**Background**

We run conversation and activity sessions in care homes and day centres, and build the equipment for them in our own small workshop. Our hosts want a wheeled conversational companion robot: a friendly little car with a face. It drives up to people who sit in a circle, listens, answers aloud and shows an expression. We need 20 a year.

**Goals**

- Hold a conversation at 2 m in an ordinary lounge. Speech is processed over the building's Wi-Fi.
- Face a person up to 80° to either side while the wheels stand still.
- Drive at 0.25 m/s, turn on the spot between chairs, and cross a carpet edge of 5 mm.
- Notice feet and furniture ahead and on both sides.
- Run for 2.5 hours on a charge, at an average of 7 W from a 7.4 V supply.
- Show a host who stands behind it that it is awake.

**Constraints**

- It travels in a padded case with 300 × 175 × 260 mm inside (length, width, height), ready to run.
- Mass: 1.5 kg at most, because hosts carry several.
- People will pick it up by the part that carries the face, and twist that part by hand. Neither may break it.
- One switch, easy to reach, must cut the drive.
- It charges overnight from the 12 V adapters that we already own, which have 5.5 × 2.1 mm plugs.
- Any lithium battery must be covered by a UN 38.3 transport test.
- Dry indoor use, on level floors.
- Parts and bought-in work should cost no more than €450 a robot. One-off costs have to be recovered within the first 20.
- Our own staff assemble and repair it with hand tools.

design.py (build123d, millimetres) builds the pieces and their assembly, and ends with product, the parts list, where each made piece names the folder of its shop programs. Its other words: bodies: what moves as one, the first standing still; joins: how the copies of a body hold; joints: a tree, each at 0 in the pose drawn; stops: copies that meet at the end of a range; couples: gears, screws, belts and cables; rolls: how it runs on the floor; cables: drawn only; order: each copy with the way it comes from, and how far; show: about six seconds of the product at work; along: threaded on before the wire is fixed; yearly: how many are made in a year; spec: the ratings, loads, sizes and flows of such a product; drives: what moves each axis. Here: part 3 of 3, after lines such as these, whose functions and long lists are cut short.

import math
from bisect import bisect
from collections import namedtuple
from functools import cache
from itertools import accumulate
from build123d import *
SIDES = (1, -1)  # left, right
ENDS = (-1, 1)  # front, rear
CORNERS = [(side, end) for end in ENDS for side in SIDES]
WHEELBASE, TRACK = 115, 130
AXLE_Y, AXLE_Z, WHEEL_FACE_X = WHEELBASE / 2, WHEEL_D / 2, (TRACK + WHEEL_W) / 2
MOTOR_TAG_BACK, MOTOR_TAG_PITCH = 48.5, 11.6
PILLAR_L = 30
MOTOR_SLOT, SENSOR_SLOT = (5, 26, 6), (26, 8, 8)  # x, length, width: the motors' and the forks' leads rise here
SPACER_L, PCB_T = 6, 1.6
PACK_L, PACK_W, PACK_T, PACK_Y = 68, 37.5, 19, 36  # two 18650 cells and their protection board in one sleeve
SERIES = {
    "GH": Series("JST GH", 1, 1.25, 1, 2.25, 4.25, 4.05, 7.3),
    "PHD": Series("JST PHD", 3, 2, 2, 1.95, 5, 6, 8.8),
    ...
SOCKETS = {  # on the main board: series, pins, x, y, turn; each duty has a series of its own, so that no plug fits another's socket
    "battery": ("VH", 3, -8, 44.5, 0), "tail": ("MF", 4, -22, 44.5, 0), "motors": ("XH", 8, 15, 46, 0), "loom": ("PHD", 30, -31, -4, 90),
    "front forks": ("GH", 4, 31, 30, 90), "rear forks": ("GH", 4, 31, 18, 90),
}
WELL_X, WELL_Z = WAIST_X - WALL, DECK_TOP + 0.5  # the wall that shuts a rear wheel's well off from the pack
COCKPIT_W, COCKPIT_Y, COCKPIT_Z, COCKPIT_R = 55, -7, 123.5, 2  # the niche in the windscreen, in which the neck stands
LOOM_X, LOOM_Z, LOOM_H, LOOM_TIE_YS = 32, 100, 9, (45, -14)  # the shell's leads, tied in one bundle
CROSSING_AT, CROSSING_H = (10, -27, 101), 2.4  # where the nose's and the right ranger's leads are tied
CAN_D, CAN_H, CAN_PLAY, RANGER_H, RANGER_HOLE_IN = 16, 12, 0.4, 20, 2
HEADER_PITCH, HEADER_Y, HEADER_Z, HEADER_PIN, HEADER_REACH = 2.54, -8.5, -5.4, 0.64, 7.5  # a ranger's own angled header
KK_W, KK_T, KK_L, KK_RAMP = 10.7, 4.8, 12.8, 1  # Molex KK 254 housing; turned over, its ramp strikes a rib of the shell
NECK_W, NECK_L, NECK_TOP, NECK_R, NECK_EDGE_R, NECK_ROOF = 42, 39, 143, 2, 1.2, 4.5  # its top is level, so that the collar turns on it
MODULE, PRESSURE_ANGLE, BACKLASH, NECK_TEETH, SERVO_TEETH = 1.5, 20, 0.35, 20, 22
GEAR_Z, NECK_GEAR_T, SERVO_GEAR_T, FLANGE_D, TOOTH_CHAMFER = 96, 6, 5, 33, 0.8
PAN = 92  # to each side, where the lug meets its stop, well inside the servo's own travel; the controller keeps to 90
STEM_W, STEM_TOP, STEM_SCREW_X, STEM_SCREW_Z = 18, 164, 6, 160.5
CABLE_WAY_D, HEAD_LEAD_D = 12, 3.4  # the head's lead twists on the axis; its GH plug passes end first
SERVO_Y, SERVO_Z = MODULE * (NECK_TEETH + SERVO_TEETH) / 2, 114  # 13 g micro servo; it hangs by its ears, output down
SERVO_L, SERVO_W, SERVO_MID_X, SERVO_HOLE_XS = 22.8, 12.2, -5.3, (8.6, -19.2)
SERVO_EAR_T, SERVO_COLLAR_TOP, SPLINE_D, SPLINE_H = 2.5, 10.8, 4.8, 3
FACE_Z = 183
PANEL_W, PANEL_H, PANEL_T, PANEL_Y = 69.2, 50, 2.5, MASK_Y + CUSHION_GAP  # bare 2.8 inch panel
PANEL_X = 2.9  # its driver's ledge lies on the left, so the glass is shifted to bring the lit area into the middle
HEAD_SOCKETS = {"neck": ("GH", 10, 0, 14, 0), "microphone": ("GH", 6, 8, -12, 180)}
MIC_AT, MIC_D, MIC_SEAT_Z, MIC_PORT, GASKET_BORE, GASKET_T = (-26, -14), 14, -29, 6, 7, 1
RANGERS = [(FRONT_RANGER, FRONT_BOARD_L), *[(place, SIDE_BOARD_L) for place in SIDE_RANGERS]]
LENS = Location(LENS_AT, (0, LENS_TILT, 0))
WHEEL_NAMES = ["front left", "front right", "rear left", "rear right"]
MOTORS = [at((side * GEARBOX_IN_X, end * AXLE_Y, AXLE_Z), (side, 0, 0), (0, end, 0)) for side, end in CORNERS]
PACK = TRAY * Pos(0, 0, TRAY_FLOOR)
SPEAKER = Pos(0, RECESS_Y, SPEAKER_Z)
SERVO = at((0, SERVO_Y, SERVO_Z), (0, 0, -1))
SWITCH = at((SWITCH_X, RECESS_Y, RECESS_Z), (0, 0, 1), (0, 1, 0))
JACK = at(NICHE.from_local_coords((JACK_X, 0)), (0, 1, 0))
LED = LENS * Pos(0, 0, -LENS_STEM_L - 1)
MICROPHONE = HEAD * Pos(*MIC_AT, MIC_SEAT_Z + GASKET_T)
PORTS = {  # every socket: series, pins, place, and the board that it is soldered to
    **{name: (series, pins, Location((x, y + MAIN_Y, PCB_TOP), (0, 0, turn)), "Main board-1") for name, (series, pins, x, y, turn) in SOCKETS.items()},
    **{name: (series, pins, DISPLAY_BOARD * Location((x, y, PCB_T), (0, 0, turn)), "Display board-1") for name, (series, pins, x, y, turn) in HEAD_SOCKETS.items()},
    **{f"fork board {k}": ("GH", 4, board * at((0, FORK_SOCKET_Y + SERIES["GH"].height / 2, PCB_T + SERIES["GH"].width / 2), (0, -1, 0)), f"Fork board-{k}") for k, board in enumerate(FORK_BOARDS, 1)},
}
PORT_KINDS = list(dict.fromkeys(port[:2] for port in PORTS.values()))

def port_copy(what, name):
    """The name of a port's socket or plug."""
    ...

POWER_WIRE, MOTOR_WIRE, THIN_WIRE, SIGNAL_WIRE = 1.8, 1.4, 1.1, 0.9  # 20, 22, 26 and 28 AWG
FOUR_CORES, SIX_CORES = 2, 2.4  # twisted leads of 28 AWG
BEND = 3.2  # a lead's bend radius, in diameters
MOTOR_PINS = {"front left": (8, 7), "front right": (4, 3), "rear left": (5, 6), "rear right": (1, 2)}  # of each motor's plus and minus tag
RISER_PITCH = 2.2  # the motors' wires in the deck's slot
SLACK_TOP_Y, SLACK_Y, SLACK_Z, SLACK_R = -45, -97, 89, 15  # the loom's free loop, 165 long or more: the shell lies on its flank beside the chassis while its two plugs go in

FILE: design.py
LOOM = {  # the shell's leads: their plug and pins, diameter, colour, and place in the bundle (outward, upward)
    "head": ("loom", range(1, 11), HEAD_LEAD_D, "black", -0.8, -2.8),
    "lamp plus": ("loom", [11], THIN_WIRE, "red", 1.7, -3.3), "lamp minus": ("loom", [13], THIN_WIRE, "black", 2.7, -2.3),
    "speaker minus": ("loom", [12], THIN_WIRE, "black", 1.3, -0.5), "speaker plus": ("loom", [14], THIN_WIRE, "red", 2.5, -0.5),
    "servo signal": ("loom", [15], THIN_WIRE, "orange", 0.1, -0.5), "servo plus": ("loom", [16], THIN_WIRE, "red", -1.1, -0.5), "servo minus": ("loom", [18], THIN_WIRE, "brown", -2.3, -0.5),
    "front ranger": ("loom", range(19, 23), FOUR_CORES, "grey", -2.1, 1.2), "right ranger": ("loom", range(23, 27), FOUR_CORES, "grey", 0, 1.2), "left ranger": ("loom", range(27, 31), FOUR_CORES, "grey", 2.1, 1.2),
    "charger plus": ("tail", [1], MOTOR_WIRE, "red", 2.7, 3.4), "charger minus": ("tail", [2], MOTOR_WIRE, "black", 1.2, 3.4),
    "switch out": ("tail", [3], POWER_WIRE, "red", -0.5, 3.5), "switch in": ("tail", [4], POWER_WIRE, "red", -2.4, 3.5),
}


def spot(place, x=0, y=0, z=0):
    return (place * Pos(x, y, z)).position


def mouth(name, *numbers):
    """Where a lead leaves a plug: over the middle of these pins, or of all. PHD pins count across the rows, the others along them."""
    series, pins, place, board = PORTS[name]
    kind = SERIES[series]
    columns, numbers = pins // kind.rows, numbers or range(1, pins + 1)
    cells = [divmod(k - 1, kind.rows) if series == "PHD" else divmod(k - 1, columns)[::-1] for k in numbers]
    column, row = (sum(values) / len(cells) for values in zip(*cells))
    return spot(place, (column - (columns - 1) / 2) * kind.pitch, ((kind.rows - 1) / 2 - row) * kind.pitch, kind.top)


def over(point, z):
    return Vector(point).X, Vector(point).Y, z


def run(d, corners, body="chassis"):
    """A lead's points along straight runs with round corners; a corner's fourth number is its radius."""
    radii = [corner[3] if len(tuple(corner)) > 3 else BEND * d for corner in corners]
    corners = [Vector(*tuple(corner)[:3]) for corner in corners]
    ways = [(b - a).normalized() for a, b in zip(corners, corners[1:])]
    points = [(corners[0], ways[0])]
    for corner, r, before, after in zip(corners[1:], radii[1:], ways, ways[1:]):
        half_turn = math.radians(before.get_angle(after)) / 2
        back = r * math.tan(half_turn)
        points.append((corner - before * back, before))
        if half_turn > math.pi / 8:
            points.append((corner + (after - before).normalized() * r * (1 / math.cos(half_turn) - 1), (before + after).normalized()))
        points.append((corner + after * back, after))
    return [[body, [round(v, 2) for v in point], [round(v, 3) for v in way]] for point, way in [*points, (corners[-1], ways[-1])]]


def lead(d, colour, *corners, body="chassis"):
    return {"d": d, "finish": f"{colour} plastic", "through": run(d, corners, body)}


def arch(d, colour, start, stop, z):
    """A lead that rises, runs level at z and comes down."""
    return lead(d, colour, start, over(start, z), over(stop, z), stop)


def motor_wires():
    """Red goes to the same tag of every motor, its plus. A rear motor lies turned over, so that tag is the upper one at one end of a side and the lower one at the other."""
    wires = []
    for name, motor in zip(WHEEL_NAMES, MOTORS):
        for pin, pole, colour in zip(MOTOR_PINS[name], (1, -1), ("red", "black")):
            tag, x, stop = spot(motor, -MOTOR_TAG_BACK, pole * MOTOR_TAG_PITCH / 2), MOTOR_SLOT[0] + (pin - 4.5) * RISER_PITCH, mouth("motors", pin)
            y = -math.copysign(0.5, tag.Y)
            wires.append(lead(MOTOR_WIRE, colour, tag, (x, tag.Y, tag.Z), (x, y, tag.Z), (x, y, 77), over(stop, 77), stop))
    return wires


def chassis_leads():
    """The pack's three wires, and four from each fork board."""
    leads = [arch(d, colour, spot(PACK, 2 - PACK_L / 2, 3 * (pin - 2), PACK_T), mouth("battery", pin), 80 + 2 * pin) for pin, d, colour in ((1, POWER_WIRE, "black"), (2, THIN_WIRE, "white"), (3, POWER_WIRE, "red"))]
    for k, (end, name) in enumerate(zip(ENDS, ("front forks", "rear forks")), 1):
        for pin, colour in enumerate(("red", "yellow", "white", "black"), 1):
            start, stop = mouth(f"fork board {k}", pin), mouth(name, pin)
            x, y, z = SENSOR_SLOT[0] + start.X, 1.5 * end, 81 + 2.5 * end - 1.2 * pin
            leads.append(lead(SIGNAL_WIRE, colour, start, (start.X, end * 38 + end * start.X / 2, start.Z), (x, end * 14 + end * start.X / 2, start.Z), (x, y, start.Z), (x, y, z), over(stop, z), stop))
    return leads


def lane(name, y):
    """A lead's place in the bundle under the hangers."""
    *_, out, up = LOOM[name]
    return LOOM_X + out, y, LOOM_Z + up


def loom_lead(name, *corners):
    """From its part into the bundle, round the free loop under the bonnet, and down into its plug."""
    port, pins, d, colour, out, up = LOOM[name]
    stop, x, z = mouth(port, *pins), mouth("loom").X - out, SLACK_Z + up
    loop = [(*lane(name, SLACK_TOP_Y), SLACK_R), (LOOM_X + out, SLACK_Y - out, z, SLACK_R + out), (x, SLACK_Y - out, z, SLACK_R + out)]
    down = [(x, stop.Y, z)] if port == "loom" else [(x, stop.Y - 20, z), over(stop, z + stop.Y - mouth(port).Y)]
    return lead(d, colour, *corners, *loop, *down, stop)


def shell_leads():
    """Laid and tied with bare crimped contacts, which are then clicked into the two plugs."""
    nose, left, right = (spot(place, 0, -RANGER_H / 2 - KK_L, HEADER_Z) for place, length in RANGERS)
    y, z = CROSSING_AT[1:]
    low, rise = left.Z - BEND * FOUR_CORES - 0.1, WELL_X - 4
    leads = [
        loom_lead("front ranger", nose, over(nose, 88), (0, -96, z), (-6, -60, z), (-6, y - 1.1, z), lane("front ranger", y - 1.1)),
        loom_lead("left ranger", left, over(left, low), (rise, left.Y, low), (rise + 5, 2, lane("left ranger", 2)[2]), lane("left ranger", 2)),
        loom_lead("right ranger", right, over(right, low), (-rise, right.Y, low), (-rise, y + 1.1, z), lane("right ranger", y + 1.1)),
    ]
    for k, name in enumerate(("servo minus", "servo plus", "servo signal"), -1):
        start = spot(SERVO, SERVO_MID_X + SERVO_L / 2, -1.2 * k, -12)
        leads.append(loom_lead(name, start, (21, start.Y, start.Z), (21, start.Y, lane(name, 0)[2]), lane(name, start.Y)))
    for pole, lamp, speaker, charger, switch in ((-1, "lamp plus", "speaker minus", "charger minus", "switch in"), (1, "lamp minus", "speaker plus", "charger plus", "switch out")):
        leg, tag, sleeve_tag, tab = spot(LED, 1.25 * pole, 0, -4), spot(SPEAKER, 3 * pole, -17.7, -8.75), spot(JACK, 1.8 * pole, 0, -13), spot(SWITCH, -3.5 * pole, -1.3 * pole, -17.1)
        turn = spot(LED, 1.25 * pole, 0, -12)
        leads += [
            loom_lead(lamp, leg, turn, (turn.X, 72, turn.Z), lane(lamp, 56)),
            loom_lead(speaker, tag, (tag.X, 62 + pole, lane(speaker, 0)[2]), lane(speaker, 62 + pole)),
            loom_lead(charger, sleeve_tag, sleeve_tag - Vector(0, 10 - pole, 0), (lane(charger, 0)[0], 92 + pole, sleeve_tag.Z + 15), lane(charger, 72)),
            loom_lead(switch, tab, tab - Vector(0, 0, 6.2), (tab.X, 80, tab.Z - 6.2), lane(switch, 68)),
        ]
    return leads


def head_leads():
    """The microphone's short lead, and the one lead to the body: tied to the post, it runs down the axis and only twists."""
    microphone, start, stop = spot(MICROPHONE, 0, MIC_D / 2 - 2, PCB_T), mouth("neck"), mouth("microphone")
    y = (HEAD_LEAD_D - CABLE_WAY_D) / 2
    neck = loom_lead("head", (0, 0, GEAR_Z), (0, 0, 84), (20, 2, 84), lane("head", 4))
    neck["through"][:0] = run(HEAD_LEAD_D, [start, (0, y, start.Z), (0, y, STEM_TOP), (0, 0, NECK_TOP), (0, 0, COCKPIT_Z)], "head")
    return [neck, lead(SIX_CORES, "black", microphone, over(microphone, stop.Z), (stop.X, microphone.Y, stop.Z), stop, body="head")]


# ---- The product

def copies(piece, count, first=1):
    return [f"{piece}-{k}" for k in range(first, first + count)]


def made(material, finish):
    return {"material": material, "finish": finish}


def unit(name, **parts):
    """The parts of one bought unit: material, finish and grams of each."""
    return {part.replace("_", " "): {"bought": name, "material": material, "finish": finish, "grams": grams} for part, (material, finish, grams) in parts.items()}


def tapped(d, pitch, start, stop):
    return {"male": False, "d": d, "pitch": pitch, "from": [0, 0, start], "to": [0, 0, stop]}


def put(names, way, travel):
    return {"put": [names] if isinstance(names, str) else names, "from": list(way), "travel": travel}


WHITE, BLACK = "#e9eaed paint", "#141416 plastic"
PAPERED = "#b47a45 plastic"  # clear sheet with its brown protective paper left on
MADE = {
    "Body shell": made("PA12", WHITE), "Head shell": made("PA12", WHITE), "Head cover": made("PA12", WHITE),
    "Neck piece": made("PA12", BLACK), "Face mask": made("PA12", BLACK), "Display clamp": made("PA12", BLACK),
    "Neck gear": made("PA12", BLACK), "Servo gear": made("PA12", BLACK), "Battery tray": made("PA12", BLACK),
    "Face window": made("acrylic", "#0a0c10 clear"), "Grille": made("acrylic", BLACK), "Lamp lens": made("acrylic", "#8fd0ff plastic"),
    "Lower plate": made("acrylic", PAPERED), "Upper plate": made("acrylic", PAPERED), "Cell bar": made("acrylic", BLACK),
    "Motor tab": made("acetal (POM)", BLACK), "Thrust washer": made("acetal (POM)", "white plastic"),
    "Display cushion": made("foam", "black foam"), "Microphone gasket": made("foam", "black foam"), "Cell pad": made("foam", "black foam"), "Can damper": made("rubber", "black rubber"),
    "Nose ring": made("aluminium 6061-T6", "polished aluminium"), "Small side ring": made("aluminium 6061-T6", "polished aluminium"), "Large side ring": made("aluminium 6061-T6", "polished aluminium"),
    **{name: made("FR4", "#14603a plastic") for name in ("Main board", "Display board", "Fork board")},  # their green is the solder mask
}

UNITS = {
    **unit("TT gear motor 48:1, 6 V, 1 A stalled, 200 rpm, 0.08 N m, double shaft", Gearbox=("abs", "#f0cc12 plastic", 11), Motor_can=("zinc steel", "zinc steel", 15), Motor_end_cap=("nylon with tinned brass tags", BLACK, 2), Motor_strap=("pc", "clear", 0.4), Output_shaft=("nylon", "white plastic", 1)),
    **unit("ceramic capacitor 100 nF 50 V", Motor_capacitor=("ceramic with tinned copper leads", "#d9892b paint", 0.15)),
    **unit("hobby wheel 66 x 26 for a TT shaft", Rim=("abs", "#e0bb1e plastic", 15), Tyre=("rubber", "black rubber", 18)),
    **unit("encoder disc 25 mm, 20 slots, for a TT shaft", Encoder_disc=("abs", BLACK, 1.2)),
    **unit("ITR9608 slotted optical switch, gap 5", Fork=("pc", BLACK, 0.7)),
    **unit("lithium-ion battery pack 2S1P 18650, 7.4 V 2.6 Ah, sleeved, with 8 A protection board, balancing and 10 k thermistor", Battery_pack=("steel in a pvc sleeve", "#2468d0 plastic", 100)),
    **unit("ultrasonic ranging sensor 40 x 20, cans 20 apart, 5 V", Nose_ranger_board=("FR4", "#1c4fa0 paint", 2.5), Nose_ranger_cans=("aluminium", "aluminium", 4), Nose_ranger_screens=("steel mesh", "#2a2a2c paint", 0.4), Nose_ranger_chips=("epoxy", BLACK, 0.3)),
    **unit("HC-SR04 ultrasonic ranging sensor, 5 V", Side_ranger_board=("FR4", "#1c4fa0 paint", 3), Side_ranger_cans=("aluminium", "aluminium", 4), Side_ranger_screens=("steel mesh", "#2a2a2c paint", 0.4), Side_ranger_chips=("epoxy", BLACK, 0.3)),
    **unit("Molex KK 254 plug, 4 pins, with ramp", Ranger_plug=("pa66 with tinned brass contacts", "white plastic", 0.6)),
    **unit("loudspeaker 40 x 40, 4 ohm, 3 W", Speaker_frame=("zinc steel", "zinc steel", 27), Speaker_magnet=("hard ferrite", "black ferrite", 16), Speaker_cone=("paper", "black paper", 0.8)),
    **unit("micro servo 13 g, metal gears, 5 V, 0.18 N m, 180 deg", Servo_case=("pa6, glass-filled", BLACK, 12.7), Servo_output=("brass", "brass", 0.7)),
    **unit("double-arm horn for a 21-tooth spline", Servo_horn=("pom", "white plastic", 0.4)),
    **unit("2.8 inch SPI LCD display module 320 x 240, ILI9341, 3.3 V, with 18-way flex tail", Display_panel=("glass", "#060608 plastic", 17), Display_pixels=("glass", "#5fe6ff plastic", 0.1), Display_flex=("polyimide", "#c8801e plastic", 0.1)),
    **unit("Hirose FH12 flex socket, 18 ways at 0.5", Flex_socket=("lcp with tinned bronze contacts", "white plastic", 0.3)),
    **unit("INMP441 MEMS microphone module, 3.3 V", Microphone=("FR4", BLACK, 0.6)),
    **unit("brass standoff M3 x 30, hexagon 5.5, tapped at both ends", Pillar=("brass", "brass", 5.9)),
    **unit("flat steel bar 25 x 8 x 62, zinc-plated, with two 3.4 mm holes 46 apart", Ballast_bar=("zinc steel", "zinc steel", 96.2)),
    **unit("nylon cable tie, 2.5 wide, 80 N, round the head's lead", Cable_tie=("pa66", "white plastic", 0.1)),
    **unit("nylon cable tie, 2.5 wide, 80 N, round the loom", Loom_tie=("pa66", "white plastic", 0.15)),
    **unit("nylon cable tie, 2.5 wide, 80 N, round two leads", Ranger_tie=("pa66", "white plastic", 0.1)),
    **unit("round spacer M3 x 6, bore 3.2, outside 6, nylon", Spacer=("nylon", "white plastic", 0.14)),
    **{f"{what} {series}{pins}": {"bought": f"{SERIES[series].name} {what.lower()}, {pins} pins, {SERIES[series].amps} A", "material": "pa66 with tinned brass contacts", "finish": "white plastic", "grams": round(0.02 * pins * SERIES[series].pitch ** 2, 2)}
       for series, pins in PORT_KINDS for what in ("Socket", "Plug")},
}
UNITS["Pillar"]["threads"] = [tapped(3, 0.5, 0, 8), tapped(3, 0.5, PILLAR_L, PILLAR_L - 8)]
UNITS["Servo output"]["threads"] = [tapped(2, 0.4, SERVO_COLLAR_TOP + SPLINE_H, SERVO_COLLAR_TOP - 1.5)]
for name in ("Motor strap", "Speaker cone", "Display flex", "Cable tie", "Loom tie", "Ranger tie"):
    UNITS[name]["flexible"] = True
STANDARD = {
    "LED": "LED 3", "Power switch": "SWITCH rocker", "Charging socket": "JACK 5.5x2.1", "Socket nut": "ISO4035 M8x1", "Insert": "INSERT M3x6",
    "Pillar screw": "ISO7045 M3x8", "Shell screw": "ISO7045 M3x8", "Bar screw": "ISO7045 M3x8", "Spline screw": "ISO7045 M2x8",  # bought with a nylon locking patch
    "Motor screw": "ISO7380 M3x30", "Fork screw": "ISO7045 M3x10", "Tray screw": "ISO7045 M3x10", "Board screw": "ISO7045 M3x16", "Ballast screw": "ISO7045 M3x16",
    "Motor nut": "ISO10511 M3", "Deck nut": "ISO10511 M3", "Ballast nut": "ISO10511 M3",
    "Servo screw": "TAPPING 2x8", "Clamp screw": "TAPPING 2.2x6.5", "Gear screw": "TAPPING 2.2x9.5", "Cover screw": "TAPPING 2.2x9.5",
    "Speaker screw": "TAPPING 2.9x6.5", "Stem screw": "TAPPING 2.9x9.5",
}
ABOVE, BELOW, AHEAD, BEHIND = (0, 0, 1), (0, 0, -1), (0, -1, 0), (0, 1, 0)


def fit(what, port):
    """The step that puts on a port's socket or plug."""
    place = PORTS[port][2]
    return put(port_copy(what, port), [round(v, 3) for v in spot(place, z=1) - spot(place)], 12)


def ranger_steps(kind, k, plug_number, way, path):
    """A ranger takes its plug, comes up through the shell's open bottom and is pressed into its clips."""
    parts = [f"{kind} ranger {part}-{k}" for part in ("board", "cans", "screens", "chips")]
    return [{"group": f"ranger {plug_number}", "steps": [{"put": parts}, put(f"Ranger plug-{plug_number}", way, 10)]}, {"put": [f"@ranger {plug_number}"], "path": path}]


def drive_steps():
    steps = [put(copies("Motor tab", 8), BELOW, 40)]
    for k, (side, end) in enumerate(CORNERS, 1):
        steps += [
            {"group": f"drive {k}", "steps": [{"put": [f"{part}-{k}" for part in ("Gearbox", "Motor can", "Motor end cap", "Motor strap", "Output shaft")]}, put([f"Encoder disc-{k}", f"Motor capacitor-{k}"], (-side, 0, 0), 10)]},
            put(f"@drive {k}", ABOVE, 35), put(copies("Motor screw", 2, 2 * k - 1), (side, 0, 0), 35), put(copies("Motor nut", 2, 2 * k - 1), (-side, 0, 0), 5.5),
        ]
    return steps


DECK_STEPS = [
    {"put": ["Upper plate-1"]},
    *[step for k in (1, 2) for step in (
        {"group": f"forks {k}", "steps": [{"put": [f"Fork board-{k}"]}, put(copies("Fork", 2, 2 * k - 1), BELOW, 15), fit("Socket", f"fork board {k}"), fit("Plug", f"fork board {k}")]}, put(f"@forks {k}", BELOW, 20))],
    put(copies("Fork screw", 4), ABOVE, 15), put(copies("Deck nut", 4), BELOW, 15),
    {"group": "tray", "steps": [{"put": ["Battery tray-1"]}, put(copies("Insert", 2, 5), ABOVE, 10)]}, put("@tray", ABOVE, 30), put(copies("Tray screw", 4), ABOVE, 30), put(copies("Deck nut", 4, 5), BELOW, 15),
    put(copies("Spacer", 4), ABOVE, 15), {"group": "controller", "steps": [{"put": ["Main board-1"]}, put([port_copy("Socket", name) for name in SOCKETS], ABOVE, 15)]}, put("@controller", ABOVE, 30),
    put(copies("Board screw", 4), ABOVE, 30), put(copies("Deck nut", 4, 9), BELOW, 15),
]
HEAD_STEPS = [
    {"put": ["Head shell-1"]}, put("Face mask-1", AHEAD, 15),
    {"group": "display", "steps": [
        {"put": ["Display panel-1", "Display pixels-1", "Display flex-1"]},
        {"group": "display board", "steps": [{"put": ["Display board-1"]}, put("Flex socket-1", BEHIND, 10), *[fit("Socket", name) for name in HEAD_SOCKETS]]}, put("@display board", (-1, 0, 0), 60)]},
    *[{"put": [name], "turn": {"at": [0, PANEL_Y + PANEL_T, FACE_Z - PANEL_H / 2], "axis": [1, 0, 0], "angle": -40}, "path": [[0, 0, 12], [0, 20, 0], [-PANEL_X, 0, 0], [0, 60, 0]]} for name in ("Display cushion-1", "@display")],
    put("Face window-1", AHEAD, 15), put("Display clamp-1", BEHIND, 85), put(copies("Clamp screw", 2), BEHIND, 80),
    *[{"put": [name], "path": [[0, 0, 20], [0, 70, 0]]} for name in ("Microphone gasket-1", "Microphone-1")], fit("Plug", "microphone"),
]
SHELL_STEPS = [
    {"put": ["Body shell-1"]}, put(copies("Insert", 4), BELOW, 40), put("Grille-1", AHEAD, 15),
    *ranger_steps("Nose", 1, 1, ABOVE, [[0, 18, 0], [0, 0, -50]]), put(copies("Nose ring", 2), AHEAD, 15),
    *[step for k, side in enumerate(SIDES, 1) for step in (
        *ranger_steps("Side", k, k + 1, BELOW, [[-35 * side, 0, 0], [0, 0, -80]]), put([f"Small side ring-{k}", f"Large side ring-{k}"], (side, 0, 0), 15), put(f"Can damper-{k}", (side, 0, 0), 10))],
    {"group": "lamp", "steps": [{"put": ["Lamp lens-1"]}, put("LED-1", spot(LENS, z=-1) - spot(LENS), 10)]}, put("@lamp", spot(LENS, z=1) - spot(LENS), 20),
    put(["Speaker frame-1", "Speaker magnet-1", "Speaker cone-1"], BELOW, 90), put(copies("Speaker screw", 4), BELOW, 90),
    put("Power switch-1", ABOVE, 30), put("Charging socket-1", BEHIND, 30), put("Socket nut-1", AHEAD, 13),
    put("Thrust washer-1", ABOVE, 10), put("Neck piece-1", ABOVE, 45), put("Neck gear-1", BELOW, 90), put(copies("Gear screw", 3), BELOW, 90),
    {"put": ["Servo case-1", "Servo output-1"], "path": [[0, 5, 0], [0, 0, -110]]}, put(copies("Servo screw", 2), BELOW, 100),  # its lead passes behind the boss
    put("Servo horn-1", BELOW, 80), put("Servo gear-1", BELOW, 80), put("Spline screw-1", BELOW, 80),  # servo and head both stand at their middles; the mesh is in plain view
    {"group": "head", "steps": HEAD_STEPS}, put("@head", ABOVE, 25), put(copies("Stem screw", 2), BEHIND, 40),
    fit("Plug", "neck"),  # it has come up through the neck piece's bore
    *[{"put": [name], "in_place": "tied"} for name in ("Cable tie-1", *copies("Loom tie", 2), "Ranger tie-1")], put("Head cover-1", BEHIND, 20), put(copies("Cover screw", 4), BEHIND, 30),
]
SHELL_PORTS = ("loom", "tail")

product = {
    "name": "Wheeled conversational companion robot",
    "yearly": 20,
    "pieces": {
        **{name: {"folder": name.lower().replace(" ", "_"), **piece} for name, piece in MADE.items()},
        **UNITS,
        **{name: {"bought": standard} for name, standard in STANDARD.items()},
    },
    "bodies": {
        "chassis": [],
        **{f"{name} wheel": [f"{part}-{k}" for part in ("Output shaft", "Encoder disc", "Rim", "Tyre")] for k, name in enumerate(WHEEL_NAMES, 1)},
        "head": [
            *[f"{part}-1" for part in ("Neck piece", "Neck gear", "Cable tie", "Head shell", "Head cover", "Face mask", "Face window", "Display cushion", "Display panel", "Display flex", "Display pixels", "Display board", "Flex socket", "Display clamp", "Microphone gasket", "Microphone")],
            *copies("Gear screw", 3), *copies("Stem screw", 2), *copies("Clamp screw", 2), *copies("Cover screw", 4), *[port_copy(what, name) for name in HEAD_SOCKETS for what in ("Socket", "Plug")],
        ],
        "servo shaft": ["Servo output-1", "Servo horn-1", "Servo gear-1", "Spline screw-1"],
    },
    "joins": [
        # push fits of parts that are sold to mate; flats and the spline carry the torque, and their crush ribs aren't drawn
        *[[f"{part}-{k}", f"Output shaft-{k}", "press"] for k in range(1, 5) for part in ("Rim", "Encoder disc")], ["Servo horn-1", "Servo output-1", "press"],
        *[[insert, "Body shell-1", "press"] for insert in copies("Insert", 4)], *[[insert, "Battery tray-1", "press"] for insert in copies("Insert", 2, 5)],  # knurled, and melted in with a hot iron
        # the GH and flex sockets lie on pads; the legs of the others end in the 6 mm under the main board or in the deck's windows, and aren't drawn
        *[[port_copy("Socket", name), port[3], "solder"] for name, port in PORTS.items()], ["Flex socket-1", "Display board-1", "solder"],
        *[[f"Fork-{k}", f"Fork board-{(k + 1) // 2}", "solder"] for k in range(1, 5)],
        *[[port_copy("Plug", name), port_copy("Socket", name), "press"] for name in PORTS],  # held by their contacts and a small latch
        *[[f"Ranger plug-{k}", chips, "press"] for k, chips in enumerate(("Nose ranger chips-1", *copies("Side ranger chips", 2)), 1)],
        *[[f"Motor capacitor-{k}", f"Motor end cap-{k}", "solder"] for k in range(1, 5)],
        *[[name, "Body shell-1", "glue"] for name in ("Grille-1", "Lamp lens-1", *copies("Small side ring", 2), *copies("Large side ring", 2))],
        *[[ring, "Grille-1", "glue"] for ring in copies("Nose ring", 2)],
        *[[f"Can damper-{k}", f"Large side ring-{k}", "glue"] for k in (1, 2)],
        ["LED-1", "Lamp lens-1", "glue"], ["Face mask-1", "Head shell-1", "glue"], ["Face window-1", "Face mask-1", "glue"],
        *[[name, "Body shell-1", "snap"] for name in ("Power switch-1", "Nose ranger board-1", *copies("Side ranger board", 2))],
        ["Cable tie-1", "Neck piece-1", "tie"], *[[name, "Body shell-1", "tie"] for name in (*copies("Loom tie", 2), "Ranger tie-1")],
        ["Display board-1", "Display panel-1", "glue"],  # on thin double-sided tape, and under the clamp
        ["Display cushion-1", "Face mask-1", "glue"], ["Microphone gasket-1", "Head shell-1", "glue"], ["Microphone-1", "Microphone gasket-1", "glue"], ["Cell pad-1", "Cell bar-1", "glue"],  # self-adhesive foam
    ],
    "joints": [
        *[{"name": name, "type": "hinge", "on": "chassis", "moves": f"{name} wheel", "at": [side * TRACK / 2, end * AXLE_Y, AXLE_Z], "axis": [1, 0, 0]} for name, (side, end) in zip(WHEEL_NAMES, CORNERS)],
        {"name": "head pan", "type": "hinge", "on": "chassis", "moves": "head", "at": [0, 0, NECK_TOP], "axis": [0, 0, 1], "range": [-PAN, PAN]},
        {"name": "pan servo", "type": "hinge", "on": "chassis", "moves": "servo shaft", "at": [0, SERVO_Y, SERVO_Z], "axis": [0, 0, 1]},
    ],
    "stops": [{"joint": "head pan", "at": side * PAN, "between": ["Neck gear-1", "Body shell-1"]} for side in SIDES],
    "couples": [{"follows": "pan servo", "drive": "head pan", "ratio": -NECK_TEETH / SERVO_TEETH, "between": ["Servo gear-1", "Neck gear-1"]}],
    "drives": [
        *[{"joint": name, "by": [f"Gearbox-{k}", f"Output shaft-{k}"], "rated": 0.02, "peak": 0.08, "speed": 1200} for k, name in enumerate(WHEEL_NAMES, 1)],
        # the servo's 0.06 and 0.18 N m through 22 to 20 teeth; a hand that turns the head drives it back until the lug meets its stop
        {"joint": "head pan", "by": ["Servo case-1", "Servo output-1"], "rated": 0.05, "peak": 0.15, "speed": 660},
    ],
    "rolls": {"along": [0, -1, 0], "wheels": [[name, f"Tyre-{k}"] for k, name in enumerate(WHEEL_NAMES, 1)]},  # it also steers, by running its two sides at different speeds
    # Rails
    #   7.4 V, 5 A: the sleeved pack, whose own protection board cuts off at 8 A; 20 AWG to the 10 A "battery" plug, the main board's 5 A fuse, and through the 8 A "tail" plug the 6 A rocker switch.
    #     The switch is the stop: it cuts the bridges and the converter.
    #   Charging, 8.4 V, 1 A: any adapter of 9 to 20 V in the tail's socket, a 22 AWG pair to "tail", a 2 A fuse, a blocking diode, a damping capacitor and the main board's LTC4002 charger, which reads the pack's thermistor.
    #     The socket is dead without an adapter, a reversed one does nothing, and while one is plugged in a transistor holds the bridges asleep.
    #   5 V, 3 A: the main board's step-down converter, for the servo, rangers and amplifier.
    #   3.3 V, 0.8 A: the main board's regulator, for the controller, display, microphone and forks.
    # Loads and sensors
    #   Four wheel motors, 1 A each stalled: two DRV8848 on the main board, a bridge for each motor, limited to 1 A and pulsed to 6 V at most; a red and a black 22 AWG wire each to "motors".
    #     The two bridges of a side share their inputs, brake by shorting the motors, and sleep during a reset. A fork that stops counting ends the move in half a second.
    #   Four forks on two boards: a red, a yellow, a white and a black wire from each to "front forks" and "rear forks".
    #   Head servo, 0.8 A stalled, with its own potentiometer: a brown, a red and an orange wire to "loom".
    #   Three rangers: grey 4-core leads to "loom", pin for pin (5 V, trigger, echo, ground), echoes divided down to 3.3 V. Speaker: a pair from the amplifier, and lamp: a pair from a port pin, both through "loom".
    #   Display and microphone: the panel's flex and a 6-core lead to the display board, and from there one 10-core lead through the neck to "loom".
    #   The controller is first programmed at its header, and afterwards over Wi-Fi.
    "cables": [*chassis_leads(), *motor_wires(), *shell_leads(), *head_leads()],
    "order": [
        {"put": ["Lower plate-1"]}, *drive_steps(),
        put(copies("Ballast bar", 2), ABOVE, 35), put(copies("Ballast screw", 4), BELOW, 25), put(copies("Ballast nut", 4), ABOVE, 15),
        put(copies("Pillar", 6), ABOVE, 35), put(copies("Pillar screw", 6), BELOW, 15),
        {"group": "deck", "steps": DECK_STEPS}, put("@deck", ABOVE, 30), put(copies("Pillar screw", 6, 7), ABOVE, 30),
        put("Battery pack-1", ABOVE, 30), {"group": "bar", "steps": [{"put": ["Cell bar-1"]}, put("Cell pad-1", BELOW, 10)]}, put("@bar", ABOVE, 15), put(copies("Bar screw", 2), ABOVE, 15),
        *[fit("Plug", name) for name in SOCKETS if name not in SHELL_PORTS],
        {"group": "shell", "steps": SHELL_STEPS}, *[fit("Plug", name) for name in SHELL_PORTS],  # the finished shell lies beside the chassis meanwhile
        put("@shell", ABOVE, 75), put(copies("Shell screw", 4), BELOW, 45),
        *[put([f"Rim-{k}", f"Tyre-{k}"], (side, 0, 0), 35) for k, (side, end) in enumerate(CORNERS, 1)],
    ],
    "show": [
        {"light": True, "seconds": 0.4},
        {"move": {"roll": 220}, "seconds": 1.5},
        {"move": {"head pan": 70}, "seconds": 0.8},
        {"move": {"head pan": -70}, "seconds": 1.2},
        {"move": {"head pan": 0}, "seconds": 0.7},
        {"move": {"roll": 440}, "seconds": 1.5},  # it never reverses
    ],
    "spec": {"size": [156, 268, 232], "grams": 1450, "volts": 7.4, "watts": 7, "run_hours": 2.5},
}
